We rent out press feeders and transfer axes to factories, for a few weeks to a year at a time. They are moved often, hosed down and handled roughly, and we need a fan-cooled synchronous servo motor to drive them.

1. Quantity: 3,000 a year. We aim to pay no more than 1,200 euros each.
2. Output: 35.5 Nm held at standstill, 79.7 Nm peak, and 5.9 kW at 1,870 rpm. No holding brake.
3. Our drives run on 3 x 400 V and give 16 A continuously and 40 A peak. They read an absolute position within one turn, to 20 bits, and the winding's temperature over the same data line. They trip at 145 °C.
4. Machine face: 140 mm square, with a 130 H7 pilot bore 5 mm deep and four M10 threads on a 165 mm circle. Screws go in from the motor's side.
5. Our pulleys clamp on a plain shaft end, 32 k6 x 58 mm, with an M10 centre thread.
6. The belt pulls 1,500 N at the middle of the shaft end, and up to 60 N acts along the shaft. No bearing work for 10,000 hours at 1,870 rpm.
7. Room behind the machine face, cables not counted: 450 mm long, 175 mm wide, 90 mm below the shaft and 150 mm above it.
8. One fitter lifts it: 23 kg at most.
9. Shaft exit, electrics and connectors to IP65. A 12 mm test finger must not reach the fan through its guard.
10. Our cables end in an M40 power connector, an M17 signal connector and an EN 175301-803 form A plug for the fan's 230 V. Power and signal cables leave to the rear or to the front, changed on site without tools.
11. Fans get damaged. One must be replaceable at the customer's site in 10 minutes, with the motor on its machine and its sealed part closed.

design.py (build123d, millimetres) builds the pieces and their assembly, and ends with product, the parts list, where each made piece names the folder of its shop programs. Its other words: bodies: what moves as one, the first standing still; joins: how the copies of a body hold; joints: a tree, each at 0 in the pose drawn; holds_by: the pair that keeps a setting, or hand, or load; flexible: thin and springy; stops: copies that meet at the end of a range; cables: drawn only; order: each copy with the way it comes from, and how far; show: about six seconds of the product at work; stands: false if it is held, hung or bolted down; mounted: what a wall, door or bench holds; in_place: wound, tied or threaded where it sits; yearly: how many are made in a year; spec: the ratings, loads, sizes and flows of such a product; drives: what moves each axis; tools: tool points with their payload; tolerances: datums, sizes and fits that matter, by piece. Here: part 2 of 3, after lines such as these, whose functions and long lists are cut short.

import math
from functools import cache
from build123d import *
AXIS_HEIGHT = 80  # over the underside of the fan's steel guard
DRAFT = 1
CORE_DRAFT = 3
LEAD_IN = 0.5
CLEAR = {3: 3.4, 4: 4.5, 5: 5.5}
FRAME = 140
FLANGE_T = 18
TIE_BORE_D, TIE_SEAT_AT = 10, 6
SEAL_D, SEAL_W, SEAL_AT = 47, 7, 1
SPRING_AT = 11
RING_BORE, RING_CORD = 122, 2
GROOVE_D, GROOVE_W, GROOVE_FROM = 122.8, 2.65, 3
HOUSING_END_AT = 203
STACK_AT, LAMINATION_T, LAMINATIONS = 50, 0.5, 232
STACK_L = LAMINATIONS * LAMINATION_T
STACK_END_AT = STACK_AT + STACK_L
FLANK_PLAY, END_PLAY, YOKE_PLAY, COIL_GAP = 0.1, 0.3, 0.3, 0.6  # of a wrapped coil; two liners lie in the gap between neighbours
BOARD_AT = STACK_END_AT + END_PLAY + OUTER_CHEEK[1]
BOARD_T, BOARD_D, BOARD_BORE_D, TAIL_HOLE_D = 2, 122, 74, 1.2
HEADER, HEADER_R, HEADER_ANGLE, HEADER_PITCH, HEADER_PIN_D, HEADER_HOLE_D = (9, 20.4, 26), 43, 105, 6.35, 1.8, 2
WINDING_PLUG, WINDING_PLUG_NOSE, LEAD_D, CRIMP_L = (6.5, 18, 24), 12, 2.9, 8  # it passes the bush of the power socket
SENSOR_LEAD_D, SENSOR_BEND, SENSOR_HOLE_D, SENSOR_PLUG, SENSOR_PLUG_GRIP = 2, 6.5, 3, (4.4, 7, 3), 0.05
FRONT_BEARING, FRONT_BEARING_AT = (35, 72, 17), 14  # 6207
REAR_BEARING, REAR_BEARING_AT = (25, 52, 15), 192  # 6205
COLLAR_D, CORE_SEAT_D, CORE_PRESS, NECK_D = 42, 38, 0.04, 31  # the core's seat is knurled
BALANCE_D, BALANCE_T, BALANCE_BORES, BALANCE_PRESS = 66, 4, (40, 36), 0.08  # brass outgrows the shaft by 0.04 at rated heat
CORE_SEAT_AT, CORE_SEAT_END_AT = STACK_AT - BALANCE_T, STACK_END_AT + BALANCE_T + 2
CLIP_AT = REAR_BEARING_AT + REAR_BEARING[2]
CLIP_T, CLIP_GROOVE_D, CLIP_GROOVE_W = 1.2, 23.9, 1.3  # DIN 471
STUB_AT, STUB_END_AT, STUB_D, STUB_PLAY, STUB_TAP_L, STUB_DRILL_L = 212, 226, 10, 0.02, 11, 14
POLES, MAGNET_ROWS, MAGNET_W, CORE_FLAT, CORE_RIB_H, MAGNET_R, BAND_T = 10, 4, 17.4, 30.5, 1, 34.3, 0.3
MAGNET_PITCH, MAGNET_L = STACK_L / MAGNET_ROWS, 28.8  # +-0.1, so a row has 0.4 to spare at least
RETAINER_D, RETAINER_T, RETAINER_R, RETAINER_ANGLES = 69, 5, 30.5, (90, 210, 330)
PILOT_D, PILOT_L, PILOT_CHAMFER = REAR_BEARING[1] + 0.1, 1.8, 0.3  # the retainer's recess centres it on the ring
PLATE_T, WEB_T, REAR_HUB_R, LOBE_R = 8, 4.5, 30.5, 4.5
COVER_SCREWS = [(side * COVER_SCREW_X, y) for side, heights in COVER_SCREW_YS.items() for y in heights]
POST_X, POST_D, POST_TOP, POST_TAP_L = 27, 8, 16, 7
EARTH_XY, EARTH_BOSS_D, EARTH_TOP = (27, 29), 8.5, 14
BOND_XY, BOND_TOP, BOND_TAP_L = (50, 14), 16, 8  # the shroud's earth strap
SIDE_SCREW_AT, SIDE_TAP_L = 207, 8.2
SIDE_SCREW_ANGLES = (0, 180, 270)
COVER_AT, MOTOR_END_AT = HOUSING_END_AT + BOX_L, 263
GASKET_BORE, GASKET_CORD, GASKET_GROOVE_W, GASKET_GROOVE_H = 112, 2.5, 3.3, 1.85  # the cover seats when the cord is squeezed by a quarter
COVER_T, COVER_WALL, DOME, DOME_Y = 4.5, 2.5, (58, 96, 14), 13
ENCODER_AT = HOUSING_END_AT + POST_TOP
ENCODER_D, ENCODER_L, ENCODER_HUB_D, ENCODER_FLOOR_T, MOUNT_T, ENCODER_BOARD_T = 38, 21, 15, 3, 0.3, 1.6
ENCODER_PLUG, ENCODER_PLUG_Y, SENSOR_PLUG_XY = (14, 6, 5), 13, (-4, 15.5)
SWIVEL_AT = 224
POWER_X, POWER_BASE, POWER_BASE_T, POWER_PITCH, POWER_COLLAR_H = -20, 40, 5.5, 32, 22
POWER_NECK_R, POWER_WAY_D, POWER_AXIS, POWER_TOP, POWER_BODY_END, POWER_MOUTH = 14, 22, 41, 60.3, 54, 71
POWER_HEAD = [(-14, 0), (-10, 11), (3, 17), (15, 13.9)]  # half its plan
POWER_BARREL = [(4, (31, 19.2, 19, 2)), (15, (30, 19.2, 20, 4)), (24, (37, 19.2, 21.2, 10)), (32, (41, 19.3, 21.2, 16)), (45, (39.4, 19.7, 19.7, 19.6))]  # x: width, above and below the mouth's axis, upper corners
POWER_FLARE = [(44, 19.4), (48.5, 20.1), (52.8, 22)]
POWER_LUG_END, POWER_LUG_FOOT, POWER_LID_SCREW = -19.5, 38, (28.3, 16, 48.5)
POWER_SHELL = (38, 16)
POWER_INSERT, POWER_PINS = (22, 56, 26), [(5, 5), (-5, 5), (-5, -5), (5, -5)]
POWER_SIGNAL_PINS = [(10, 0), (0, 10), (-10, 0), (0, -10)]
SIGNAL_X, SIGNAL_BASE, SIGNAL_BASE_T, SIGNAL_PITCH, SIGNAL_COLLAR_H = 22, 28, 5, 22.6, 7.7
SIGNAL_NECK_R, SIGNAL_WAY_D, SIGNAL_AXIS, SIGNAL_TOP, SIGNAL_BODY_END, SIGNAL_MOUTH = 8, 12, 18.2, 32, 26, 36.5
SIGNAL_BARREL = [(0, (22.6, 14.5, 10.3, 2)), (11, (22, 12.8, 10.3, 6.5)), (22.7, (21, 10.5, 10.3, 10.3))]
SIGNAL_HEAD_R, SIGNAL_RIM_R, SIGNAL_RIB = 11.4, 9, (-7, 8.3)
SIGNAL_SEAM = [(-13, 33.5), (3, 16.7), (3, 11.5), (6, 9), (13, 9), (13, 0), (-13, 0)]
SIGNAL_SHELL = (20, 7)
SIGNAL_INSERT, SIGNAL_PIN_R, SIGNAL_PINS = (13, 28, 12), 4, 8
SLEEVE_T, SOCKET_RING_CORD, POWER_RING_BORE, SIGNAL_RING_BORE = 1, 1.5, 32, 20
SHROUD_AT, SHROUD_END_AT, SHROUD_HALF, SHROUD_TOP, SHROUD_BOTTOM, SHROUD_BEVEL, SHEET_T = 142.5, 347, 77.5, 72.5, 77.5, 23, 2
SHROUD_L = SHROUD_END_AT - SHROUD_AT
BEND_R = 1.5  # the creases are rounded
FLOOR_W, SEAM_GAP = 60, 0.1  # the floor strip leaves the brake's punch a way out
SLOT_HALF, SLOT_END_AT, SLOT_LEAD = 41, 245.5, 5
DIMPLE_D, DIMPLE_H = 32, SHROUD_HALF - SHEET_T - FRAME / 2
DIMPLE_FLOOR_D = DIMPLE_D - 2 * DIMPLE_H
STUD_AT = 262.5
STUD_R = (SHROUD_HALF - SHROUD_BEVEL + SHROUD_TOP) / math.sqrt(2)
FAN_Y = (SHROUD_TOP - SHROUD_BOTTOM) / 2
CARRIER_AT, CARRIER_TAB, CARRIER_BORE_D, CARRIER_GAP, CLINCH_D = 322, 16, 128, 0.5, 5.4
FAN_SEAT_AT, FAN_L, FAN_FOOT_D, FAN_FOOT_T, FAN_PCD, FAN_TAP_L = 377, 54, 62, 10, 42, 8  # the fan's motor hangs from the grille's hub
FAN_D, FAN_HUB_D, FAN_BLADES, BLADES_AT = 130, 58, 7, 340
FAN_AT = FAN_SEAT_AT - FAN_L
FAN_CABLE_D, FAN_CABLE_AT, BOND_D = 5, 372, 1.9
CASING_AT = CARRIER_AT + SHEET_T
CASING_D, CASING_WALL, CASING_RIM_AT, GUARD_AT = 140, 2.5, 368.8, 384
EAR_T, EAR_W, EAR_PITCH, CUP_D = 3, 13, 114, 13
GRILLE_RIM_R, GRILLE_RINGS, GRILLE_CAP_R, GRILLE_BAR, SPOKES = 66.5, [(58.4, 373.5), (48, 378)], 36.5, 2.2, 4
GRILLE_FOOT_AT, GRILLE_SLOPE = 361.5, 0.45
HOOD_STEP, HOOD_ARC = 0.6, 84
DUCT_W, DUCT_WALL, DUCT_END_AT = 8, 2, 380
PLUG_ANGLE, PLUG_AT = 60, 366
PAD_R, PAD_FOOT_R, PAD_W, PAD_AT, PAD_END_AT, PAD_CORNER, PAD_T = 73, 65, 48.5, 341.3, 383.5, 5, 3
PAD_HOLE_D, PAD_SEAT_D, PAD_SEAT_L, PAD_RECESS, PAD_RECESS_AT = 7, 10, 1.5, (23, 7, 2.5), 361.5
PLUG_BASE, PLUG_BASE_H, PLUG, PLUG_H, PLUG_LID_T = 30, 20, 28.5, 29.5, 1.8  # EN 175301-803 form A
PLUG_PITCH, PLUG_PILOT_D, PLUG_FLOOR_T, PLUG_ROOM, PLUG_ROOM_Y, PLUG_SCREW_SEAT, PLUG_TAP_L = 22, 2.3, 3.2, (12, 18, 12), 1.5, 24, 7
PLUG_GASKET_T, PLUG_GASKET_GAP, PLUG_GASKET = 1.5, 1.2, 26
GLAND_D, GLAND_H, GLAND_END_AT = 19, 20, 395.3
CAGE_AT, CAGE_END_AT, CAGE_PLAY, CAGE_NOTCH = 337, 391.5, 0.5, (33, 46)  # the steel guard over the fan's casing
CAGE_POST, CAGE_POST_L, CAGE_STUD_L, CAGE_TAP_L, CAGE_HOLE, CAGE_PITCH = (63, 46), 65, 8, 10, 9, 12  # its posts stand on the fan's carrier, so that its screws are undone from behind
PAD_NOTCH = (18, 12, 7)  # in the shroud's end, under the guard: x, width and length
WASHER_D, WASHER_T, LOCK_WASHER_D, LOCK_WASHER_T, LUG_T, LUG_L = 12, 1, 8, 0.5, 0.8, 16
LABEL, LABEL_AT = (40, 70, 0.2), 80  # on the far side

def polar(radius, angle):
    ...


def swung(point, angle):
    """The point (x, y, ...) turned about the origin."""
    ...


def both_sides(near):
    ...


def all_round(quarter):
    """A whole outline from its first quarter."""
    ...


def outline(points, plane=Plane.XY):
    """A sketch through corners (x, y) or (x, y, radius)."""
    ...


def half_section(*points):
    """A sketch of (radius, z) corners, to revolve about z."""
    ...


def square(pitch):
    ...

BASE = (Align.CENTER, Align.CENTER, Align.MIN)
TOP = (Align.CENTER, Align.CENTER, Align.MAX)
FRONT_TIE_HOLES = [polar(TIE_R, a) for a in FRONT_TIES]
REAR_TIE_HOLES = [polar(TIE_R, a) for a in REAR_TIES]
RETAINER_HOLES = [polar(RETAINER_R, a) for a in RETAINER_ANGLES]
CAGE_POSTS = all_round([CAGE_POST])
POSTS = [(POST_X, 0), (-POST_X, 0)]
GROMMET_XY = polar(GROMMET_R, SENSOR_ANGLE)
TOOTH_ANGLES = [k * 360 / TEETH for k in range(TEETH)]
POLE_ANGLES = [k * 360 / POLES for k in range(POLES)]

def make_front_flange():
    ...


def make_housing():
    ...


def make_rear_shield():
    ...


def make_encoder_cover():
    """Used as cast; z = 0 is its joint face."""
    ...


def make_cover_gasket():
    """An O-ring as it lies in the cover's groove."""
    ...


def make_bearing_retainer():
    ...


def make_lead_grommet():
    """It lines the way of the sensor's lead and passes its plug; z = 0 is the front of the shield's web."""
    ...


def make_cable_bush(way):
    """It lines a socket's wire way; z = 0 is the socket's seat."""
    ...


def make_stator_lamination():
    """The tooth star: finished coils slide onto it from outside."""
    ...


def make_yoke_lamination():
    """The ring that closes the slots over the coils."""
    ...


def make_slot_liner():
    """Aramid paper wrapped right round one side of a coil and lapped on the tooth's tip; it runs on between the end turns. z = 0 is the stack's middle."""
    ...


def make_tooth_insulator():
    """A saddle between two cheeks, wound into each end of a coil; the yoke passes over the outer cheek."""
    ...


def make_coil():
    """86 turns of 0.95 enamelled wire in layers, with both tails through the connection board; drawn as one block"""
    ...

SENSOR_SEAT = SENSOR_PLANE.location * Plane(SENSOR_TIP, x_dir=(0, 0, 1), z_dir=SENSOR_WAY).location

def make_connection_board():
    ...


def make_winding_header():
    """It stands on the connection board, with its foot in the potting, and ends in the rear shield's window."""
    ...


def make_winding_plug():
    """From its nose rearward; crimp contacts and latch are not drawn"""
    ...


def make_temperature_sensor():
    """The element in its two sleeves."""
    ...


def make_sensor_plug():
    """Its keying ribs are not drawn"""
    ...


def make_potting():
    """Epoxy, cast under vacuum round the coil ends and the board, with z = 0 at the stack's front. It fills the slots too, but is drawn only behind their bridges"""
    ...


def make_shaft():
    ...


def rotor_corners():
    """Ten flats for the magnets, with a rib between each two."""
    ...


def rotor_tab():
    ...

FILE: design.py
def make_rotor_lamination():
    with BuildPart() as lamination:
        extrude(outline(rotor_corners()), LAMINATION_T)
        Hole(CORE_SEAT_D / 2)
        extrude(outline(rotor_tab()), LAMINATION_T)
    return lamination.part


def make_magnet():
    """A bread-loaf block on the flat x = 0."""
    with BuildPart() as magnet:
        with BuildSketch():
            Rectangle(MAGNET_R, MAGNET_W, align=(Align.MIN, Align.CENTER))
            with Locations((-CORE_FLAT, 0)):
                Circle(MAGNET_R, mode=Mode.INTERSECT)
        extrude(amount=MAGNET_L)
    return magnet.part


def make_tube(bore, outside, length):
    with BuildPart() as tube:
        Cylinder(outside / 2, length, align=BASE)
        Hole(bore / 2)
    return tube.part


def make_balance_ring(bore):
    with BuildPart() as ring:
        Cylinder(BALANCE_D / 2, BALANCE_T, align=BASE)
        Hole(bore / 2)
        chamfer(ring.edges().filter_by(GeomType.CIRCLE), LEAD_IN)
    return ring.part


def race_radius(bearing):
    return bearing[0] / 2 + 0.16 * (bearing[1] - bearing[0])


def ball_track(bearing):
    """The radius of the balls' path and of a ball."""
    bore, outside, _ = bearing
    return (bore + outside) / 4, 0.15 * (outside - bore)


def make_inner_ring(bearing):
    bore, _, width = bearing
    path, ball = ball_track(bearing)
    with BuildPart() as ring:
        revolve(half_section((bore / 2, 0, 1), (race_radius(bearing), 0), (race_radius(bearing), width), (bore / 2, width, 1)), Axis.Z)
        with Locations((0, 0, width / 2)):
            Torus(path, ball + 0.02, mode=Mode.SUBTRACT)
    return ring.part


def make_outer_ring(bearing):
    """The outer ring with its sunk shields, and balls and cage as one band"""
    bore, outside, width = bearing
    inner, land = race_radius(bearing) + 0.3, outside / 2 - 0.15 * (outside - bore)
    with BuildPart() as ring:
        revolve(half_section((inner, 0.5), (land, 0.5), (land, 0), (outside / 2, 0, 1), (outside / 2, width, 1), (land, width), (land, width - 0.5), (inner, width - 0.5)), Axis.Z)
        with Locations((0, 0, width / 2)):
            Torus(*ball_track(bearing))
    return ring.part


def make_wave_spring():
    """Four waves of 0.6 strip, drawn 0.2 further than the gap that it presses in."""
    waves, strip, inner, outer, stations = 4, 0.6, 31, 35.7, 8
    rise = FRONT_BEARING_AT - SPRING_AT + 0.2 - strip
    with BuildPart() as wave:
        for k in range(stations + 1):
            z = rise * (1 - math.cos(2 * math.pi * k / stations)) / 2 - 0.1
            with BuildSketch(Plane.XZ.rotated((0, 0, 360 / waves * k / stations))), Locations((inner, z)):
                Rectangle(outer - inner, strip, align=Align.MIN)
        loft()
    with BuildPart() as spring, PolarLocations(0, waves):
        add(wave.part)
    return spring.part


def make_circlip():
    with BuildPart() as clip:
        with BuildSketch():
            with Locations((0, -0.7)):
                Circle(CLIP_GROOVE_D / 2 + 2.3)
            with Locations(polar(14.2, 77), polar(14.2, 103)):
                Circle(2.2)
                Circle(1, mode=Mode.SUBTRACT)
            Circle(CLIP_GROOVE_D / 2, mode=Mode.SUBTRACT)
            Rectangle(1.6, CLIP_GROOVE_D, align=(Align.CENTER, Align.MIN), mode=Mode.SUBTRACT)
        extrude(amount=CLIP_T)
    return clip.part


def make_shaft_seal():
    """DIN 3760 form A, open toward +z; its lip is drawn 0.2 into the shaft."""
    lip, outer = FRONT_BEARING[0] / 2 - 0.2, SEAL_D / 2
    with BuildPart() as seal:
        revolve(half_section((lip + 1, 0), (outer - 0.5, 0), (outer, 0.5), (outer, SEAL_W), (outer - 1.6, SEAL_W), (outer - 1.6, 1.6), (lip + 2.2, 1.6), (lip + 2.2, 5.8),
                             (lip + 0.8, 5.8), (lip, 4.8), (lip + 1, 2.5)), Axis.Z)
    return seal.part


def make_o_ring(bore, cord):
    with BuildPart() as ring:
        Torus((bore + cord) / 2, cord / 2)
    return ring.part


# ---- Encoder; z = 0 is the top of its posts


def make_encoder_body():
    with BuildPart() as body:
        with Locations((0, 0, MOUNT_T)):
            Cylinder(ENCODER_D / 2 - 4, 1, align=BASE)
        with Locations((0, 0, MOUNT_T + 1)):
            Cylinder(ENCODER_D / 2, ENCODER_L - MOUNT_T - 1, align=BASE)
        Hole(ENCODER_HUB_D / 2 + 0.05)
        chamfer(body.edges().filter_by(GeomType.CIRCLE).group_by(SortBy.RADIUS)[-1], LEAD_IN)
    return body.part


def make_encoder_hub():
    seat = STUB_END_AT - ENCODER_AT
    with BuildPart() as hub:
        revolve(half_section((STUB_D / 2 + LEAD_IN, -4), (ENCODER_HUB_D / 2 + 1.5, -4), (ENCODER_HUB_D / 2 + 1.5, 0.2), (ENCODER_HUB_D / 2, 0.2), (ENCODER_HUB_D / 2, ENCODER_L - 0.1),
                             (4, ENCODER_L - 0.1), (4, seat + ENCODER_FLOOR_T), (CLEAR[4] / 2, seat + ENCODER_FLOOR_T), (CLEAR[4] / 2, seat), (STUB_D / 2, seat), (STUB_D / 2, LEAD_IN - 4)), Axis.Z)
    return hub.part


def make_encoder_mount():
    """The spring mount: stiff about the axis, soft along it."""
    with BuildPart() as mount:
        with BuildSketch():
            Circle(POST_X + 5)
            Rectangle(2 * POST_X + 10, ENCODER_D + 2, mode=Mode.INTERSECT)
            Circle(ENCODER_HUB_D / 2 + 2.5, mode=Mode.SUBTRACT)
            for middle in (0, 180):
                SlotArc(Edge.make_circle(ENCODER_D / 2 + 1, start_angle=middle - 45, end_angle=middle + 45), 4, mode=Mode.SUBTRACT)
            with Locations(*POSTS):
                Circle(CLEAR[3] / 2, mode=Mode.SUBTRACT)
        extrude(amount=MOUNT_T)
    return mount.part


def make_encoder_board():
    with BuildPart() as board:
        Cylinder(ENCODER_D / 2, ENCODER_BOARD_T, align=BASE)
        Hole(4.5)
        with Locations((0, 0, ENCODER_BOARD_T)):
            with Locations((0, ENCODER_PLUG_Y)):
                Box(*ENCODER_PLUG, align=BASE)
            with Locations((*SENSOR_PLUG_XY, ENCODER_PLUG[2] / 2)):
                Box(SENSOR_PLUG[0] - SENSOR_PLUG_GRIP, *SENSOR_PLUG[1:], mode=Mode.SUBTRACT)
            with Locations((-11, 0), (11, 0), (0, -11.5)):
                Box(7, 7, 1.2, align=BASE)
    return board.part


# ---- Angled sockets


def make_socket_base(side, thickness, pitch, height, neck, screw, ring):
    with BuildPart() as base:
        with BuildSketch():
            RectangleRounded(side, side, (side - pitch) / 2 - 0.5)
        extrude(amount=thickness)
        Cylinder(side / 2 - 0.3, height, align=BASE)
        chamfer(base.edges().group_by(Axis.Z)[-1], 0.8)
        with Locations(*square(pitch)):
            Hole(CLEAR[screw] / 2)
            with Locations((0, 0, thickness)):
                Cylinder(screw + 0.6, height, align=BASE, mode=Mode.SUBTRACT)
        # Seat of the friction sleeve, the room for the neck's flare, and the groove of the base seal
        revolve(half_section((0, 0), (neck + 0.8, 0), (neck + 0.8, 1.5), (neck + 0.05, 1.5), (neck + 0.05, 3), (neck + SLEEVE_T, 3), (neck + SLEEVE_T, height), (0, height)), Axis.Z, mode=Mode.SUBTRACT)
        revolve(half_section((ring / 2 - 0.25, 0), (ring / 2 + 1.75, 0), (ring / 2 + 1.75, 1.2), (ring / 2 - 0.25, 1.2)), Axis.Z, mode=Mode.SUBTRACT)
    return base.part


def neck_section(neck, height):
    return half_section((0, 0.4), (neck + 0.7, 0.4), (neck + 0.7, 1.45), (neck, 1.45), (neck, height + 1), (0, height + 1))


def barrel_section(x, axis, width, above, below, top_corner):
    half = width / 2
    return outline([(half, axis - below, min(half, below) - 0.1), (half, axis + above, top_corner), (-half, axis + above, top_corner), (-half, axis - below, min(half, below) - 0.1)], Plane.YZ.offset(x))


def mouth_plane(axis):
    """x along the mouth and y outward from it, to revolve about the mouth's axis."""
    return Plane((0, 0, axis), x_dir=(1, 0, 0), z_dir=(0, -1, 0))


def mouth_axis(axis):
    return Axis((0, 0, axis), (1, 0, 0))


def make_power_elbow():
    with BuildPart() as lug:
        extrude(outline([(-6, 13), (-13.5, 5, 6), (POWER_LUG_END, 4.5, 2.5), (POWER_LUG_END, -4.5, 2.5), (-13.5, -5, 6), (-6, -13)]), POWER_TOP - 0.4)
        extrude(outline([(POWER_LUG_END, POWER_TOP), (POWER_LUG_END, POWER_LUG_FOOT, 2), (-13.5, POWER_LUG_FOOT - 0.5, 2), (-12, POWER_LUG_FOOT - 6), (0, POWER_LUG_FOOT - 6), (0, POWER_TOP)], Plane.XZ),
                POWER_BASE, both=True, mode=Mode.INTERSECT)
    with BuildPart() as elbow:
        with BuildSketch(Plane.XY.offset(POWER_COLLAR_H)):
            with BuildLine():
                flank = Spline(*POWER_HEAD, tangents=((0, 1), (1, -0.6)))
                Line(flank @ 1, (POWER_HEAD[-1][0], 0))
                mirror(about=Plane.XZ)
            make_face()
        extrude(amount=POWER_TOP - POWER_COLLAR_H)
        fillet(elbow.edges().group_by(Axis.Z)[-1].filter_by(GeomType.BSPLINE), 1)
        loft([barrel_section(x, POWER_AXIS, *size) for x, size in POWER_BARREL])
        add(lug.part)
        # The barrel's underside clears the collar that it swivels on
        Cylinder(POWER_BASE / 2, POWER_COLLAR_H, align=BASE, mode=Mode.SUBTRACT)
        revolve(neck_section(POWER_NECK_R, POWER_COLLAR_H), Axis.Z)
        # The flared rim behind the thread
        with BuildSketch(mouth_plane(POWER_AXIS)):
            with BuildLine():
                flare = ThreePointArc(*POWER_FLARE)
                Polyline(flare @ 1, (POWER_BODY_END - 0.4, POWER_FLARE[-1][1]), (POWER_BODY_END, POWER_FLARE[-1][1] - 0.8), (POWER_BODY_END, 0), (POWER_FLARE[0][0], 0), flare @ 0)
            make_face()
        revolve(axis=mouth_axis(POWER_AXIS))
        # The lid's three screws: one in the lug, and one over a boss in a scallop on each side
        x, y, z = POWER_LID_SCREW
        with Locations((x, y + 1.3, z), (x, -y - 1.3, z)):
            Cone(2.2, 3.6, 9, align=TOP)
        for place, scallop in (((POWER_LUG_END + 3, 0, POWER_TOP - 4.5), 3.4), ((x, y, z), 4.7), ((x, -y, z), 4.7)):
            with Locations(place):
                Cylinder(scallop, POWER_BASE, align=BASE, mode=Mode.SUBTRACT)
                add(pan_head(3))
        Cylinder(POWER_WAY_D / 2, POWER_AXIS + 11, align=BASE, mode=Mode.SUBTRACT)
        start, _, insert = POWER_INSERT
        revolve(outline([(0, 0), (POWER_BODY_END, 0), (POWER_BODY_END, POWER_SHELL[1]), POWER_SHELL, (POWER_SHELL[0], insert / 2), (start, insert / 2), (start - 3, POWER_WAY_D / 2 - 0.5), (0, POWER_WAY_D / 2 - 0.5)],
                        mouth_plane(POWER_AXIS)), mouth_axis(POWER_AXIS), mode=Mode.SUBTRACT)
    return elbow.part


def ridges(start, count, pitch, root, crest):
    return [p for k in range(count) for p in ((start + k * pitch, root), (start + (k + 0.42) * pitch, crest), (start + (k + 0.58) * pitch, crest), (start + (k + 0.95) * pitch, root))]


def make_power_shell():
    """M40 x 1.5 quick-lock thread, broken by two flats."""
    root, crest = 18.9, 20
    with BuildPart() as shell:
        profile = [(POWER_SHELL[0], POWER_INSERT[2] / 2), POWER_SHELL, (POWER_BODY_END, POWER_SHELL[1]), *ridges(POWER_BODY_END, 2, 2.1, root + 0.4, crest), (58.3, root), *ridges(61.5, 5, 1.5, root, crest),
                   (POWER_MOUTH - 0.4, root), (POWER_MOUTH, root - 0.4), (POWER_MOUTH, 17.2), (POWER_INSERT[1], 17.2), (POWER_INSERT[1], POWER_INSERT[2] / 2)]
        revolve(outline(profile, mouth_plane(POWER_AXIS)), mouth_axis(POWER_AXIS))
        with Locations(*[(65.2, side * (root + 1.05), POWER_AXIS) for side in (1, -1)]):
            Box(9, 2, 16, mode=Mode.SUBTRACT)
    return shell.part


@cache
def signal_housing():
    end, insert = SIGNAL_BARREL[-1][0], SIGNAL_INSERT[2] / 2
    with BuildPart() as housing:
        loft([barrel_section(x, SIGNAL_AXIS, *size) for x, size in SIGNAL_BARREL])
        with Locations((0, 0, SIGNAL_COLLAR_H)):
            Cylinder(SIGNAL_HEAD_R, SIGNAL_TOP, align=BASE)
        # Its roof rises from the mouth; a rib for a screw stands on each side of the head
        extrude(outline([(end, SIGNAL_TOP - 3.2), (-3, SIGNAL_TOP, 30), (-end, SIGNAL_TOP - 2), (-end, 2 * SIGNAL_TOP), (end, 2 * SIGNAL_TOP)], Plane.XZ), SIGNAL_BASE, both=True, mode=Mode.SUBTRACT)
        with Locations(*[(SIGNAL_RIB[0], side * SIGNAL_RIB[1], SIGNAL_TOP - 1) for side in (1, -1)]):
            Cylinder(2.4, SIGNAL_TOP - 1 - SIGNAL_COLLAR_H, align=TOP)
            Cylinder(1.7, 4, mode=Mode.SUBTRACT)
        revolve(neck_section(SIGNAL_NECK_R, SIGNAL_COLLAR_H), Axis.Z)
        revolve(outline([(end - 1, 0), (end - 1, SIGNAL_RIM_R - 0.6), (end + 0.5, SIGNAL_RIM_R - 0.6), (end + 0.5, SIGNAL_RIM_R, 0.5), (SIGNAL_BODY_END, SIGNAL_RIM_R, 0.5), (SIGNAL_BODY_END, 0)],
                        mouth_plane(SIGNAL_AXIS)), mouth_axis(SIGNAL_AXIS))
        Cylinder(SIGNAL_WAY_D / 2, SIGNAL_AXIS + 7, align=BASE, mode=Mode.SUBTRACT)
        revolve(outline([(0, 0), (SIGNAL_BODY_END, 0), (SIGNAL_BODY_END, SIGNAL_SHELL[1]), SIGNAL_SHELL, (SIGNAL_SHELL[0], insert), (insert + 1, insert), (0, insert - 1)], mouth_plane(SIGNAL_AXIS)),
                mouth_axis(SIGNAL_AXIS), mode=Mode.SUBTRACT)
    return housing.part


def make_signal_half(mode):
    """The encoder socket's housing parts along a slanting seam into its elbow and its hood."""
    with BuildPart() as half:
        add(signal_housing())
        extrude(outline(SIGNAL_SEAM, Plane.XZ), SIGNAL_BASE, both=True, mode=mode)
    return half.part


def make_signal_shell():
    """M17 x 1 quick-lock thread, broken by two flats."""
    root, crest = 7.8, 8.5
    with BuildPart() as shell:
        profile = [(SIGNAL_SHELL[0], SIGNAL_INSERT[2] / 2), SIGNAL_SHELL, (SIGNAL_BODY_END, SIGNAL_SHELL[1]), (SIGNAL_BODY_END, root), *ridges(28.5, 4, 1, root, crest), (SIGNAL_MOUTH - 0.3, root), (SIGNAL_MOUTH, root - 0.3),
                   (SIGNAL_MOUTH, 6.8), (SIGNAL_INSERT[1], 6.8), (SIGNAL_INSERT[1], SIGNAL_INSERT[2] / 2)]
        revolve(outline(profile, mouth_plane(SIGNAL_AXIS)), mouth_axis(SIGNAL_AXIS))
        with Locations(*[(30.5, side * (root + 1.05), SIGNAL_AXIS) for side in (1, -1)]):
            Box(5, 2, 8, mode=Mode.SUBTRACT)
    return shell.part


def make_insert(size, pins):
    """A contact carrier along z, with a cavity for each (d, places) of its contacts."""
    start, end, d = size
    with BuildPart() as insert:
        Cylinder(d / 2, end - start, align=BASE)
        for pin, places in pins:
            with Locations(*places):
                Hole(pin / 2)
    return insert.part


def make_contact(d, length):
    with BuildPart() as contact:
        Cylinder(d / 2, length, align=BASE)
        fillet(contact.edges().sort_by(Axis.Z)[-1], d / 3)
    return contact.part


# ---- Shroud and fan unit


def shroud_corners(inset):
    """The eight-sided section about the fan's axis, inset from the outside."""
    wide, high, bevel = SHROUD_HALF - inset, SHROUD_TOP - FAN_Y - inset, SHROUD_BEVEL - inset * (2 - math.sqrt(2))
    radius = BEND_R + SHEET_T - inset
    return all_round([(wide, high - bevel, radius), (wide - bevel, high, radius)])


@cache
def dimple():
    """The metal and the hollow of a dimple pressed in from z = 0, which sets the air gap."""
    with BuildPart() as metal, Locations((0, 0, -SHEET_T)):
        Cone(DIMPLE_FLOOR_D / 2, DIMPLE_D / 2, DIMPLE_H, align=TOP)
    with BuildPart() as hollow:
        Cone(DIMPLE_FLOOR_D / 2, DIMPLE_D / 2, DIMPLE_H, align=TOP)
        Cylinder(CLEAR[4] / 2, DIMPLE_H + SHEET_T, align=TOP)
    return metal.part, hollow.part


def make_shroud():
    (metal, hollow), slot_end = dimple(), SLOT_END_AT - SHROUD_AT
    axis = Plane((0, FAN_Y, 0))
    with BuildPart() as shroud:
        extrude(outline(shroud_corners(0), axis), SHROUD_L)
        extrude(outline(shroud_corners(SHEET_T), axis), SHROUD_L, mode=Mode.SUBTRACT)
        with Locations((0, -SHROUD_BOTTOM, 0)):
            Box(FLOOR_W + 2 * SEAM_GAP, 3 * SHEET_T, SHROUD_L, align=BASE, mode=Mode.SUBTRACT)
        # The slot that passes the sockets
        side = [(SLOT_HALF + SLOT_LEAD, 0), (SLOT_HALF, SLOT_LEAD), (SLOT_HALF, slot_end)]
        extrude(outline(both_sides(side), Plane.XZ.offset(-SHROUD_TOP)), SHEET_T, mode=Mode.SUBTRACT)
        # A notch for the corner of the plug's pad
        notch_x, notch_w, notch_l = PAD_NOTCH
        with Locations((notch_x, SHROUD_TOP, SHROUD_L)):
            Box(notch_w, 3 * SHEET_T, 2 * notch_l, mode=Mode.SUBTRACT)
        with Locations(*[Plane((way * SHROUD_HALF, 0, SIDE_SCREW_AT - SHROUD_AT), z_dir=(way, 0, 0)) for way in (1, -1)]):
            add(metal)
            add(hollow, mode=Mode.SUBTRACT)
        with Locations(Plane((*polar(STUD_R, 45), STUD_AT - SHROUD_AT), z_dir=(1, 1, 0))):
            Cylinder(CLEAR[4] / 2, SHEET_T, align=TOP, mode=Mode.SUBTRACT)
    return shroud.part


def make_shroud_floor():
    """z points outward and y rearward from its front edge; its screw keeps the shroud from rocking on the other two."""
    metal, hollow = dimple()
    with BuildPart() as floor:
        Box(FLOOR_W, SHROUD_L, SHEET_T, align=(Align.CENTER, Align.MIN, Align.MAX))
        with Locations((0, SIDE_SCREW_AT - SHROUD_AT)):
            add(metal)
            add(hollow, mode=Mode.SUBTRACT)
    return floor.part


def carrier_sizes():
    """Half width and half height inside the shroud, the half lengths of side and top tabs, and the bevel's x + y."""
    (wide, side, _), (top, high, _) = shroud_corners(SHEET_T)[:2]
    return wide, high, math.floor(side) - 1, math.floor(top) - 1, wide + side - CARRIER_GAP * math.sqrt(2)


def make_fan_carrier():
    wide, high, side, top, bevel = carrier_sizes()
    bend = BEND_R + SHEET_T
    with BuildPart() as carrier:
        extrude(outline(all_round([(wide - bend, bevel - wide + bend), (bevel - high + bend, high - bend)])), SHEET_T)
        # Four tabs, spot-welded inside the shroud
        for angle, reach, half in ((0, wide, side), (90, high, top), (180, wide, side), (270, high, top)):
            tab = [(reach - bend - 1, 0), (reach - SHEET_T, 0, BEND_R), (reach - SHEET_T, SHEET_T - CARRIER_TAB), (reach, SHEET_T - CARRIER_TAB), (reach, SHEET_T, bend), (reach - bend - 1, SHEET_T)]
            extrude(outline(tab, Plane.XZ.rotated((0, 0, angle))), half, both=True)
        Hole(CARRIER_BORE_D / 2)
        with Locations(*square(EAR_PITCH), *CAGE_POSTS):
            Hole(CLINCH_D / 2)
    return carrier.part


def guard_corners(wall):
    """The steel guard's section about the fan's axis, with some play round the shroud."""
    wide, high = SHROUD_HALF + CAGE_PLAY + wall, SHROUD_TOP - FAN_Y + CAGE_PLAY + wall
    bevel = SHROUD_HALF + SHROUD_TOP - FAN_Y - SHROUD_BEVEL + (CAGE_PLAY + wall) * math.sqrt(2)
    return all_round([(wide, bevel - wide, BEND_R + wall), (bevel - high, high, BEND_R + wall)])


def make_fan_guard():
    """Open toward the shroud; a notch passes the base of the fan's plug."""
    length, half, depth = CAGE_END_AT - CAGE_AT, CAGE_NOTCH[0] / 2, CAGE_NOTCH[1]
    grid = [CAGE_PITCH * k for k in range(-5, 6)]
    with BuildPart() as guard:
        extrude(outline(guard_corners(SHEET_T)), length)
        fillet(guard.edges().group_by(Axis.Z)[-1], BEND_R + SHEET_T - 0.5)
        with BuildPart(mode=Mode.SUBTRACT) as room:
            extrude(outline(guard_corners(0)), length - SHEET_T)
            fillet(room.edges().group_by(Axis.Z)[-1], BEND_R - 0.5)
        notch = [(PAD_R, -half), (FRAME, -half), (FRAME, half), (PAD_R, half)]
        extrude(outline([swung(p, PLUG_ANGLE) for p in notch]), depth, mode=Mode.SUBTRACT)
        # The grid leaves out its corners and the places of the four screws
        with BuildSketch(Plane.XY.offset(length)), Locations(*[(x, y) for x in grid for y in grid if abs(x) + abs(y) < 2 * grid[-1] and (abs(x), abs(y)) != (grid[-1], grid[-2])]):
            RectangleRounded(CAGE_HOLE, CAGE_HOLE, 1)
        extrude(amount=-SHEET_T, mode=Mode.SUBTRACT)
        with Locations(*[(x, y, length) for x, y in CAGE_POSTS]):
            Cylinder(CLEAR[4] / 2, SHEET_T, align=TOP, mode=Mode.SUBTRACT)
    return guard.part


def make_guard_post():
    """A hexagonal spacer with a stud at its foot."""
    with BuildPart() as post:
        with BuildSketch():
            RegularPolygon(7 / 2, 6, major_radius=False)
        extrude(amount=CAGE_POST_L)
        with Locations((0, 0, CAGE_POST_L)):
            Cylinder(4 / 2, CAGE_TAP_L, align=TOP, mode=Mode.SUBTRACT)
        revolve(shank(4, CAGE_STUD_L), Axis.Z)
    return post.part


FAN_HOLES = [polar(FAN_PCD / 2, a) for a in range(45, 360, 90)]


def make_fan_motor():
    """The potted stator on its foot, from which the moulded-in cable leaves along x."""
    core, foot = FAN_HUB_D / 2 - 4.5, FAN_L - FAN_FOOT_T
    with BuildPart() as motor:
        revolve(half_section((3.05, 4), (core, 4), (core, foot), (FAN_FOOT_D / 2, foot), (FAN_FOOT_D / 2, FAN_L, 1), (0, FAN_L), (0, foot - 2), (3.05, foot - 2)), Axis.Z)
        with Locations(*[(x, y, FAN_L) for x, y in FAN_HOLES]):
            Cylinder(4 / 2, FAN_TAP_L, align=TOP, mode=Mode.SUBTRACT)
        with Locations(Plane((FAN_FOOT_D / 2, 0, FAN_CABLE_AT - FAN_AT), z_dir=(1, 0, 0))):
            Cylinder(FAN_CABLE_D / 2, CRIMP_L, align=TOP, mode=Mode.SUBTRACT)
    return motor.part


def make_fan_impeller():
    hub, skirt = FAN_HUB_D / 2, FAN_L - FAN_FOOT_T - 1
    with BuildPart() as blade:
        for radius, chord, pitch in ((hub - 3.5, 30, 56), (46, 37, 40), (FAN_D / 2 + 1, 46, 30)):
            with BuildSketch(Plane.YZ.offset(radius)), Locations((0, BLADES_AT - FAN_AT)):
                RectangleRounded(chord, 1.8, 0.6, rotation=pitch)
        loft()
        Cylinder(FAN_D / 2, FAN_L, align=BASE, mode=Mode.INTERSECT)
    with BuildPart() as impeller:
        revolve(half_section((0, 0), (hub, 0, 3), (hub, skirt), (hub - 4, skirt), (hub - 4, 3.9), (3, 3.9), (3, skirt - 1.1), (0, skirt - 1.1)), Axis.Z)
        with PolarLocations(0, FAN_BLADES):
            add(blade.part)
    return impeller.part


def grille_foot(radius):
    """The cone on which the grille's bars stand."""
    return GRILLE_FOOT_AT - CASING_AT + (GRILLE_RIM_R - radius) * GRILLE_SLOPE


def casing_room():
    inner, cap, top = CASING_D / 2 - CASING_WALL, GRILLE_CAP_R - CASING_WALL, GUARD_AT - CASING_AT - CASING_WALL
    return [(0, 0), (inner + 0.3, 0), (inner - 0.2, grille_foot(inner - 0.2)), (cap, grille_foot(cap)), (cap - 0.3, top), (0, top)]


def pad_plane(radius):
    """On the plug's pad: x across it, y rearward from its middle."""
    return Plane((radius, 0, (PAD_AT + PAD_END_AT) / 2 - CASING_AT), x_dir=(0, 1, 0), z_dir=(1, 0, 0))


@cache
def pad_relief():
    """The room under the pad: open over the grille but for a rib under each pair of screws, and cored forward along both edges."""
    top, rim, roof, side = GUARD_AT - CASING_AT + 1, CASING_RIM_AT - CASING_AT, PAD_R - PAD_T, PAD_W / 2 - CASING_WALL
    rib, foot = PLUG_PITCH / 2, PAD_FOOT_R + 0.4
    half = [(PAD_FOOT_R - 3, PAD_W), (foot, PAD_W), (foot, side), (roof + 0.3, side), (roof + 0.3, rib + 2.4), (roof - 3.5, rib + 2.4), (roof - 3.5, rib - 2.4), (roof + 0.3, rib - 2.4)]
    with BuildPart() as relief:
        extrude(outline([*half, *[(x, -y) for x, y in reversed(half)]], Plane.XY.offset(top)), rim - top, taper=0.6)
        for way in (1, -1):
            edge = [(roof + 0.1, side - 0.2), (roof - 4, side - 0.2), (roof - 2.2, rib + 2.7), (roof + 0.1, rib + 2.7)]
            extrude(outline([(x, way * y) for x, y in edge], Plane.XY.offset(rim)), PAD_AT + PAD_CORNER - CASING_RIM_AT, taper=0.6)
    return relief.part


PLUG_HOLES = [(y, PLUG_AT - CASING_AT + z) for y, z in square(PLUG_PITCH)]


CABLE_SEAT = Plane((PAD_R, 0, FAN_CABLE_AT - CASING_AT), z_dir=(1, 0, 0))


def duct(wall, start, end):
    """The hollow strut that covers the fan's cable from the hub to the pad, or with no wall its channel."""
    foot = GRILLE_FOOT_AT - CASING_AT - 1
    with BuildPart() as strut:
        with BuildSketch(Plane.XY.offset(foot)), Locations(((start + end) / 2, 0)):
            Rectangle(end - start, DUCT_W + 2 * wall)
        extrude(amount=DUCT_END_AT - CASING_AT - DUCT_WALL + wall - foot, taper=DRAFT)
    return strut.part


def duct_channel():
    return duct(0, FAN_FOOT_D / 2, CASING_D / 2 - CASING_WALL - 0.4)


def screw_cups():
    """The sunk seats and holes of the fan motor's four screws."""
    seat, top = FAN_SEAT_AT - CASING_AT, GUARD_AT - CASING_AT
    with BuildPart() as cups, Locations(*FAN_HOLES):
        with Locations((0, 0, top)):
            Cone(CUP_D / 2, CUP_D / 2 + 0.15, top - seat - CASING_WALL, align=TOP)
        with Locations((0, 0, seat)):
            Cone(CLEAR[4] / 2, CLEAR[4] / 2 + 0.05, CASING_WALL, align=BASE)
    return cups.part

@cache
def make_fan_casing():
    """The fan's wall ring, grille, motor seat and the plug's pad in one moulding; the pad faces +x."""
    outer, rim, top = CASING_D / 2, CASING_RIM_AT - CASING_AT, GUARD_AT - CASING_AT
    with BuildPart() as casing:
        revolve(half_section((0, 0), (outer + 0.2, 0), (outer + 0.3, EAR_T), (outer - 0.3, rim, 1.5), (GRILLE_RIM_R + 0.2, rim), (GRILLE_RIM_R, grille_foot(GRILLE_RIM_R) - 1), (0, grille_foot(GRILLE_RIM_R) - 1)), Axis.Z)
        for radius, end in GRILLE_RINGS:
            revolve(half_section((radius + 0.1, rim - 6), (radius - 0.1, end - CASING_AT, 0.6), (radius - GRILLE_BAR + 0.1, end - CASING_AT, 0.6), (radius - GRILLE_BAR - 0.1, rim - 6)), Axis.Z)
        revolve(half_section((0, rim - 6), (GRILLE_CAP_R + 0.3, rim - 6), (GRILLE_CAP_R - 0.1, top, 1.5), (0, top)), Axis.Z)
        # The hub's wall steps out toward the plug
        hood = [(GRILLE_CAP_R - 2, rim - 6), (GRILLE_CAP_R + HOOD_STEP + 0.3, rim - 6), (GRILLE_CAP_R + HOOD_STEP - 0.1, top, 0.5), (GRILLE_CAP_R - 2, top)]
        revolve(outline(hood, Plane.XZ.rotated((0, 0, -HOOD_ARC / 2))), Axis.Z, HOOD_ARC)
        with BuildPart(mode=Mode.PRIVATE) as spoke:
            with BuildSketch(Plane.XY.offset(rim - 8)), Locations((outer / 2 + 15, 0)):
                Rectangle(outer - 33.6, GRILLE_BAR + 0.8)
            extrude(amount=top - rim + 8, taper=DRAFT)
            extrude(outline([(outer - 1.5, rim), (outer, rim), (outer, top), (GRILLE_CAP_R - 5, top), (GRILLE_CAP_R - 5, top - 0.5), (GRILLE_CAP_R + 0.5, top - 0.5)], Plane.XZ), 5, both=True, mode=Mode.SUBTRACT)
        with PolarLocations(0, SPOKES, -PLUG_ANGLE):
            add(spoke.part)
        # Four ears that are screwed to the carrier
        ears = [swung(p, -PLUG_ANGLE) for p in square(EAR_PITCH)]
        with BuildSketch(Plane.XY.offset(EAR_T)):
            for x, y in ears:
                SlotCenterPoint((0.9 * x, 0.9 * y), (x, y), EAR_W)
        extrude(amount=-EAR_T, taper=DRAFT)
        with Locations(*ears):
            Cone(CLEAR[4] / 2 + 0.05, CLEAR[4] / 2, EAR_T, align=BASE, mode=Mode.SUBTRACT)
        # The pad, relieved where it overhangs the grille
        with BuildPart() as pad:
            with BuildSketch(pad_plane(PAD_FOOT_R)):
                RectangleRounded(PAD_W + 0.3, PAD_END_AT - PAD_AT + 0.3, PAD_CORNER)
            extrude(amount=PAD_R - PAD_FOOT_R, taper=DRAFT)
            fillet(pad.edges().group_by(Axis.X)[-1], 1)
        add(pad_relief(), mode=Mode.SUBTRACT)
        add(duct(DUCT_WALL, GRILLE_CAP_R - 1.5, PAD_R - 2))
        revolve(half_section(*casing_room()), Axis.Z, mode=Mode.SUBTRACT)
        add(duct_channel(), mode=Mode.SUBTRACT)
        # The motor's seat, and the seat of its cable's seal
        with Locations(*[(x, y, FAN_SEAT_AT - CASING_AT) for x, y in FAN_HOLES]):
            Cone(CUP_D / 2 + 2, CUP_D / 2 + 2.2, GUARD_AT - FAN_SEAT_AT - 1, align=BASE)
        add(screw_cups(), mode=Mode.SUBTRACT)
        with Locations(CABLE_SEAT):
            Cone(PAD_HOLE_D / 2 - 0.05, PAD_HOLE_D / 2 + 0.05, PAD_R - PAD_FOOT_R, align=TOP, mode=Mode.SUBTRACT)
            Cone(PAD_SEAT_D / 2, PAD_SEAT_D / 2 + 0.05, PAD_SEAT_L, align=TOP, mode=Mode.SUBTRACT)
        with BuildSketch(Plane((PAD_R, 0, PAD_RECESS_AT - CASING_AT), x_dir=(0, 1, 0), z_dir=(1, 0, 0))):
            RectangleRounded(*PAD_RECESS[:2], 2)
        extrude(amount=-PAD_RECESS[2], taper=CORE_DRAFT, mode=Mode.SUBTRACT)
        with Locations(*[Plane((PAD_R, y, z), z_dir=(1, 0, 0)) for y, z in PLUG_HOLES]):
            Cylinder(PLUG_PILOT_D / 2, PAD_R - PAD_FOOT_R, align=TOP, mode=Mode.SUBTRACT)
    return casing.part


def make_cable_seal():
    """A flanged sleeve, squeezed between the fan's cable and its hole; z = 0 is the pad."""
    bore, neck, flange, end = FAN_CABLE_D / 2, PAD_HOLE_D / 2 + 0.25, PAD_SEAT_D / 2, -6
    with BuildPart() as seal:
        revolve(half_section((bore, 0), (flange, 0), (flange, -PAD_SEAT_L), (neck, -PAD_SEAT_L), (neck, end + 1), (neck - LEAD_IN, end), (bore, end)), Axis.Z)
    return seal.part


def make_base_gasket():
    with BuildPart() as gasket:
        with BuildSketch():
            RectangleRounded(PLUG_BASE, PLUG_BASE, 4)
            with Locations((0, PLUG_ROOM_Y)):
                Rectangle(*PLUG_ROOM[:2], mode=Mode.SUBTRACT)
            with Locations(*square(PLUG_PITCH)):
                Circle(2.9 / 2, mode=Mode.SUBTRACT)
        extrude(amount=PLUG_GASKET_T)
    return gasket.part


def make_plug_base():
    """On its gasket; z = 0 is the pad, y points rearward, and three blades stand into the plug."""
    with BuildPart() as base:
        with BuildSketch(Plane.XY.offset(PLUG_GASKET_GAP)):
            RectangleRounded(PLUG_BASE, PLUG_BASE, 4)
        extrude(amount=PLUG_BASE_H - PLUG_GASKET_GAP)
        fillet(base.edges().group_by(Axis.Z)[-1], 0.6)
        with Locations(*square(PLUG_PITCH)):
            Hole(3.2 / 2)
            with Locations((0, 0, PLUG_FLOOR_T)):
                Cylinder(3.1, PLUG_BASE_H, align=BASE, mode=Mode.SUBTRACT)
        with Locations((0, PLUG_ROOM_Y)):
            Box(*PLUG_ROOM, align=BASE, mode=Mode.SUBTRACT)
        with Locations((0, 0, PLUG_BASE_H)):
            Cylinder(3 / 2, PLUG_TAP_L, align=TOP, mode=Mode.SUBTRACT)
            with PolarLocations(9, 3, 0, 270):
                Box(0.8, 6, 11, align=BASE)
    return base.part


def make_plug_gasket():
    """It seals round each blade, inside the plug's skirt."""
    with BuildPart() as gasket:
        with BuildSketch():
            RectangleRounded(PLUG_GASKET - 1.5, PLUG_GASKET - 1.5, 1.5)
            Circle(CLEAR[3] / 2, mode=Mode.SUBTRACT)
            with PolarLocations(9, 3, 0, 270):
                Rectangle(1.6, 7, mode=Mode.SUBTRACT)
        extrude(amount=PLUG_GASKET_T)
    return gasket.part


@cache
def plug_housing():
    with BuildPart() as housing:
        with BuildSketch():
            RectangleRounded(PLUG, PLUG, 2.5)
        extrude(amount=PLUG_H, taper=1.3)
        fillet(housing.edges().group_by(Axis.Z)[-1], 1.5)
        with BuildSketch():
            RectangleRounded(PLUG_GASKET, PLUG_GASKET, 1.5)
        extrude(amount=PLUG_GASKET_GAP, mode=Mode.SUBTRACT)
        with PolarLocations(9, 3, 0, 270):
            Box(0.8, 6, 12, align=BASE, mode=Mode.SUBTRACT)
        with Locations(Plane((0, 5, GLAND_H), z_dir=(0, 1, 0))):
            Cylinder(7, PLUG, align=BASE, mode=Mode.SUBTRACT)
        with Locations((0, 0, PLUG_SCREW_SEAT)):
            Cylinder(CLEAR[3] / 2, PLUG_SCREW_SEAT, align=TOP, mode=Mode.SUBTRACT)
            Cylinder(3.3, PLUG_H - PLUG_LID_T - PLUG_SCREW_SEAT, align=BASE, mode=Mode.SUBTRACT)
    return housing.part


def make_plug_half(keep):
    """The plug, or the lid that covers its centre screw."""
    with BuildPart() as half:
        add(plug_housing())
        split(bisect_by=Plane.XY.offset(PLUG_H - PLUG_LID_T), keep=keep)
    return half.part


def make_gland():
    """Along z from the plug's middle."""
    end = GLAND_END_AT - PLUG_AT
    with BuildPart() as gland:
        revolve(half_section((4, 6), (7, 6), (7, PLUG / 2 - 0.25), (GLAND_D / 2, PLUG / 2 - 0.25), (GLAND_D / 2, end, 0.4), (4, end)), Axis.Z)
    return gland.part


# ---- Standard parts


@cache
def pan_head(d):
    across, height, lobes = {3: (5.6, 2.4, 2.8), 4: (8, 3.1, 3.95)}[d]
    with BuildPart() as head:
        revolve(half_section((0, 0), (across / 2, 0), (across / 2, height * 0.75, height / 3), (lobes / 2 + 0.2, height), (0, height)), Axis.Z)
        with BuildSketch(Plane.XY.offset(height)):
            Circle(lobes / 2)
            with PolarLocations(lobes * 0.56, 6):
                Circle(lobes * 0.2, mode=Mode.SUBTRACT)
        extrude(amount=-height / 2, mode=Mode.SUBTRACT)
    return head.part


def shank(d, length):
    tip = 0.12 * d
    return half_section((0, 0), (0, -length), (d / 2 - tip, -length), (d / 2, tip - length), (d / 2, 0))


def make_pan_screw(d, length):
    """ISO 14583, hexalobular socket."""
    with BuildPart() as screw:
        add(pan_head(d))
        revolve(shank(d, length), Axis.Z)
    return screw.part


def make_cap_screw(d, length):
    """ISO 4762."""
    across, key = {3: (5.5, 2.5), 4: (7, 3), 5: (8.5, 4)}[d]
    with BuildPart() as screw:
        Cylinder(across / 2, d, align=BASE)
        chamfer(screw.edges().sort_by(Axis.Z)[-1], d / 10)
        with BuildSketch(Plane.XY.offset(d)):
            RegularPolygon(key / 2, 6, major_radius=False)
        extrude(amount=-0.55 * d, mode=Mode.SUBTRACT)
        revolve(shank(d, length), Axis.Z)
    return screw.part


def make_tapping_screw():
    with BuildPart() as screw:
        add(pan_head(3))
        revolve(shank(2.9, 9.5), Axis.Z)
    return screw.part


def make_nut():
    with BuildPart() as nut:
        with BuildSketch():
            RegularPolygon(7 / 2, 6, major_radius=False)
            Circle(4 / 2, mode=Mode.SUBTRACT)
        extrude(amount=3.2)
    return nut.part


def make_clinch_nut():
    with BuildPart() as nut:
        Cylinder(7.9 / 2, 2, align=BASE)
        Cylinder(CLINCH_D / 2, 0.9, align=TOP)
        Hole(4 / 2)
    return nut.part


def make_ring_terminal():
    """Its barrel points along +x."""
    with BuildPart() as lug:
        with BuildSketch():
            Circle(4)
            Rectangle(LUG_L - 6, 3.6, align=(Align.MIN, Align.CENTER))
            Circle(4.3 / 2, mode=Mode.SUBTRACT)
        extrude(amount=LUG_T)
        with Locations(Plane((LUG_L, 0, 2.2), z_dir=(1, 0, 0))):
            Cylinder(2.1, 8, align=TOP)
            Cylinder(1.5, 6, align=TOP, mode=Mode.SUBTRACT)
    return lug.part


def make_rating_plate():
    with BuildPart() as plate:
        with BuildSketch():
            RectangleRounded(LABEL[0], LABEL[1], 2)
        extrude(amount=LABEL[2])
    return plate.part


# ---- Places


def station(depth, x=0, y=0, angle=0):
    """The motor's frame at a depth behind the flange face."""
    return Location(Plane((-depth, 0, AXIS_HEIGHT), x_dir=(0, -1, 0), z_dir=(-1, 0, 0))) * Pos(x, y) * Rot(0, 0, angle)


def socket(x):
    return Location(Plane((-SWIVEL_AT, -x, AXIS_HEIGHT + FRAME / 2), x_dir=(-1, 0, 0), z_dir=(0, 0, 1)))


def mouth(x, axis, start):
    return socket(x) * Location(Plane((start, 0, axis), x_dir=(0, 1, 0), z_dir=(1, 0, 0)))


def radial(depth, angle, radius, y=0):
    """z outward from the axis, y rearward."""
    return station(depth, 0, y, angle) * Location(Plane((radius, 0, 0), x_dir=(0, 1, 0), z_dir=(1, 0, 0)))


FLIP = Rot(180, 0, 0)
POWER_FRAME, SIGNAL_FRAME = socket(POWER_X), socket(SIGNAL_X)
POWER_MOUTH_FRAME, SIGNAL_MOUTH_FRAME = mouth(POWER_X, POWER_AXIS, POWER_INSERT[0]), mouth(SIGNAL_X, SIGNAL_AXIS, SIGNAL_INSERT[0])
SIGNAL_PIN_PLACES = [(0, 0), *[polar(SIGNAL_PIN_R, k * 360 / SIGNAL_PINS) for k in range(SIGNAL_PINS)]]
PLUG_FRAME = radial(PLUG_AT, PLUG_ANGLE, PAD_R, FAN_Y)
STUD_FRAME = radial(STUD_AT, 45, STUD_R)
FAN_FRAME, FAN_PLUG_FRAME = station(FAN_AT, 0, FAN_Y, PLUG_ANGLE), PLUG_FRAME * Pos(0, 0, PLUG_BASE_H)
HEADER_FRAME = station(BOARD_AT + BOARD_T, *polar(HEADER_R, HEADER_ANGLE), HEADER_ANGLE)
WINDING_PLUG_FRAME = HEADER_FRAME * Pos(0, 0, HEADER[2] - WINDING_PLUG_NOSE)
SENSOR_FRAME = station(STACK_AT) * SENSOR_SEAT
PLUG_DEPTH = ENCODER_AT + ENCODER_L + ENCODER_BOARD_T + ENCODER_PLUG[2] / 2
SENSOR_PLUG_FRAME = station(PLUG_DEPTH, *SENSOR_PLUG_XY)
EARTH_POINTS = [station(HOUSING_END_AT + EARTH_TOP, *EARTH_XY, 90), station(HOUSING_END_AT + BOND_TOP, *BOND_XY, 70), STUD_FRAME * Pos(0, 0, -SHEET_T) * FLIP * Rot(0, 0, 90)]
MOTOR_LUG_FRAME, BOND_LUG_FRAME, SHROUD_LUG_FRAME = LUG_FRAMES = [frame * Pos(0, 0, LOCK_WASHER_T) for frame in EARTH_POINTS]
DIMPLE_FRAMES = [radial(SIDE_SCREW_AT, angle, FRAME / 2 + SHEET_T) for angle in SIDE_SCREW_ANGLES]
EAR_FRAMES = [station(CASING_AT + EAR_T, x, y + FAN_Y) for x, y in square(EAR_PITCH)]
CUP_FRAMES = [FAN_FRAME * Pos(*xy, FAN_L + CASING_WALL) for xy in FAN_HOLES]
POST_FRAMES, CAGE_FRAMES = [[station(at, x, y + FAN_Y) for x, y in CAGE_POSTS] for at in (CASING_AT, CAGE_END_AT)]
GROOVE_MIDDLE = GROOVE_FROM + GROOVE_W / 2

if __name__ == "__main__":
    stator_lamination, yoke_lamination, rotor_lamination, magnet = make_stator_lamination(), make_yoke_lamination(), make_rotor_lamination(), make_magnet()
    liner, insulator, coil = make_slot_liner(), make_tooth_insulator(), make_coil()
    register_ring, washer, lock_washer, lug = make_o_ring(RING_BORE, RING_CORD), make_tube(4.3, WASHER_D, WASHER_T), make_tube(4.3, LOCK_WASHER_D, LOCK_WASHER_T), make_ring_terminal()
    flange_screw, shield_screw, retainer_screw = make_cap_screw(5, 25), make_cap_screw(5, 20), make_cap_screw(4, 25)
    cap_screw, mount_screw, tapping_screw, clinch_nut = make_cap_screw(4, 12), make_cap_screw(3, 6), make_tapping_screw(), make_clinch_nut()
    pan_screw, shroud_screw, earth_screw, small_screw = make_pan_screw(4, 12), make_pan_screw(4, 10), make_pan_screw(4, 8), make_pan_screw(3, 10)
    power_contact, sensor_contact, signal_contact = make_contact(3.6, 46), make_contact(2, 44), make_contact(1, 21)
    assembly = Compound(children=[
        station(0) * make_front_flange(),  # Front flange-1
        station(FLANGE_T) * make_housing(),  # Housing-1
        station(HOUSING_END_AT) * make_rear_shield(),  # Rear shield-1
        station(COVER_AT + GASKET_GROOVE_H / 2) * make_cover_gasket(),  # Cover gasket-1
        station(COVER_AT) * make_encoder_cover(),  # Encoder cover-1
        *[station(at) * register_ring for at in (FLANGE_T + GROOVE_MIDDLE, HOUSING_END_AT - GROOVE_MIDDLE)],  # Register O-ring
        *[station(TIE_SEAT_AT, *xy) * FLIP * flange_screw for xy in FRONT_TIE_HOLES],  # Flange screw
        *[station(HOUSING_END_AT + PLATE_T, *xy) * shield_screw for xy in REAR_TIE_HOLES],  # Shield screw
        *[station(COVER_AT + COVER_T, *xy) * cap_screw for xy in COVER_SCREWS],  # Cover screw
        radial(LABEL_AT, 180, FRAME / 2) * make_rating_plate(),  # Rating plate-1
        *[station(STACK_AT + k * LAMINATION_T) * stator_lamination for k in range(LAMINATIONS)],  # Stator lamination
        *[station(STACK_AT + k * LAMINATION_T) * yoke_lamination for k in range(LAMINATIONS)],  # Yoke lamination
        *[station(STACK_AT + STACK_L / 2, angle=a) * side * liner for side in (Pos(), FLIP) for a in TOOTH_ANGLES],  # Slot liner
        *[station(STACK_AT - END_PLAY, angle=a) * FLIP * insulator for a in TOOTH_ANGLES],  # Tooth insulator
        *[station(STACK_END_AT + END_PLAY, angle=a) * insulator for a in TOOTH_ANGLES],  # Tooth insulator
        *[station(STACK_AT, angle=a) * coil for a in TOOTH_ANGLES],  # Coil
        SENSOR_FRAME * make_temperature_sensor(),  # Temperature sensor-1
        SENSOR_PLUG_FRAME * make_sensor_plug(),  # Sensor plug-1
        station(BOARD_AT) * make_connection_board(),  # Connection board-1
        HEADER_FRAME * make_winding_header(),  # Winding header-1
        WINDING_PLUG_FRAME * make_winding_plug(),  # Winding plug-1
        station(STACK_AT) * make_potting(),  # Potting-1
        station(0) * make_shaft(),  # Shaft-1
        *[station(STACK_AT + k * LAMINATION_T) * rotor_lamination for k in range(LAMINATIONS)],  # Rotor lamination
        *[station(STACK_AT + (row + 0.5) * MAGNET_PITCH - MAGNET_L / 2, *polar(CORE_FLAT, a), a) * magnet for row in range(MAGNET_ROWS) for a in POLE_ANGLES],  # Magnet
        station(STACK_AT) * make_tube(2 * MAGNET_R, 2 * (MAGNET_R + BAND_T), STACK_L),  # Rotor band-1
        station(CORE_SEAT_AT) * make_balance_ring(BALANCE_BORES[0]),  # Front balance ring-1
        station(STACK_END_AT) * make_balance_ring(BALANCE_BORES[1]),  # Rear balance ring-1
        station(FRONT_BEARING_AT) * make_inner_ring(FRONT_BEARING),  # Front bearing inner-1
        station(FRONT_BEARING_AT) * make_outer_ring(FRONT_BEARING),  # Front bearing outer-1
        station(REAR_BEARING_AT) * make_inner_ring(REAR_BEARING),  # Rear bearing inner-1
        station(REAR_BEARING_AT) * make_outer_ring(REAR_BEARING),  # Rear bearing outer-1
        station(SPRING_AT) * make_wave_spring(),  # Wave spring-1
        station(SEAL_AT + SEAL_W) * FLIP * make_shaft_seal(),  # Shaft seal-1
        station(CLIP_AT) * make_circlip(),  # Circlip-1
        station(REAR_BEARING_AT + PILOT_L - RETAINER_T) * make_bearing_retainer(),  # Bearing retainer-1
        *[station(HOUSING_END_AT + PLATE_T, *xy) * retainer_screw for xy in RETAINER_HOLES],  # Retainer screw
        station(ENCODER_AT) * make_encoder_body(),  # Encoder body-1
        station(ENCODER_AT) * make_encoder_hub(),  # Encoder hub-1
        station(ENCODER_AT) * make_encoder_mount(),  # Encoder spring mount-1
        station(ENCODER_AT + ENCODER_L) * make_encoder_board(),  # Encoder board-1
        station(STUB_END_AT + ENCODER_FLOOR_T) * cap_screw,  # Encoder screw-1
        *[station(ENCODER_AT + MOUNT_T, *xy) * mount_screw for xy in POSTS],  # Mount screw
        *[frame * lock_washer for frame in (*EARTH_POINTS, *CAGE_FRAMES, *POST_FRAMES)],  # Lock washer
        *[frame * lug for frame in LUG_FRAMES],  # Earth terminal
        *[frame * earth_screw for frame in (MOTOR_LUG_FRAME * Pos(0, 0, LUG_T), BOND_LUG_FRAME * Pos(0, 0, LUG_T), STUD_FRAME * Pos(0, 0, WASHER_T),
                                         *[cage * Pos(0, 0, LOCK_WASHER_T) for cage in CAGE_FRAMES])],  # Earth screw
        SHROUD_LUG_FRAME * Pos(0, 0, LUG_T) * make_nut(),  # Earth nut-1
        station(HOUSING_END_AT + PLATE_T - WEB_T, *GROMMET_XY) * make_lead_grommet(),  # Lead grommet-1
        POWER_FRAME * make_cable_bush(POWER_WAY_D),  # Power cable bush-1
        SIGNAL_FRAME * make_cable_bush(SIGNAL_WAY_D),  # Encoder cable bush-1
        POWER_FRAME * make_socket_base(POWER_BASE, POWER_BASE_T, POWER_PITCH, POWER_COLLAR_H, POWER_NECK_R, 4, POWER_RING_BORE),  # Power socket base-1
        POWER_FRAME * Pos(0, 0, 3) * make_tube(2 * POWER_NECK_R, 2 * (POWER_NECK_R + SLEEVE_T), POWER_COLLAR_H - 4),  # Power socket sleeve-1
        POWER_FRAME * Pos(0, 0, 0.6) * make_o_ring(POWER_RING_BORE, SOCKET_RING_CORD),  # Power socket O-ring-1
        POWER_FRAME * make_power_elbow(),  # Power socket elbow-1
        POWER_FRAME * make_power_shell(),  # Power socket shell-1
        POWER_MOUTH_FRAME * make_insert(POWER_INSERT, [(3.6, POWER_PINS), (2, POWER_SIGNAL_PINS)]),  # Power socket insert-1
        *[POWER_MOUTH_FRAME * Pos(*xy) * power_contact for xy in POWER_PINS],  # Power contact
        *[POWER_MOUTH_FRAME * Pos(*xy) * sensor_contact for xy in POWER_SIGNAL_PINS],  # Auxiliary contact
        *[POWER_FRAME * Pos(*xy, POWER_BASE_T) * pan_screw for xy in square(POWER_PITCH)],  # Power socket screw
        SIGNAL_FRAME * make_socket_base(SIGNAL_BASE, SIGNAL_BASE_T, SIGNAL_PITCH, SIGNAL_COLLAR_H, SIGNAL_NECK_R, 3, SIGNAL_RING_BORE),  # Encoder socket base-1
        SIGNAL_FRAME * Pos(0, 0, 3) * make_tube(2 * SIGNAL_NECK_R, 2 * (SIGNAL_NECK_R + SLEEVE_T), SIGNAL_COLLAR_H - 3.5),  # Encoder socket sleeve-1
        SIGNAL_FRAME * Pos(0, 0, 0.6) * make_o_ring(SIGNAL_RING_BORE, SOCKET_RING_CORD),  # Encoder socket O-ring-1
        SIGNAL_FRAME * make_signal_half(Mode.INTERSECT),  # Encoder socket elbow-1
        SIGNAL_FRAME * make_signal_half(Mode.SUBTRACT),  # Encoder socket hood-1
        SIGNAL_FRAME * make_signal_shell(),  # Encoder socket shell-1
        SIGNAL_MOUTH_FRAME * make_insert(SIGNAL_INSERT, [(1, SIGNAL_PIN_PLACES)]),  # Encoder socket insert-1
        *[SIGNAL_MOUTH_FRAME * Pos(*xy) * signal_contact for xy in SIGNAL_PIN_PLACES],  # Encoder contact
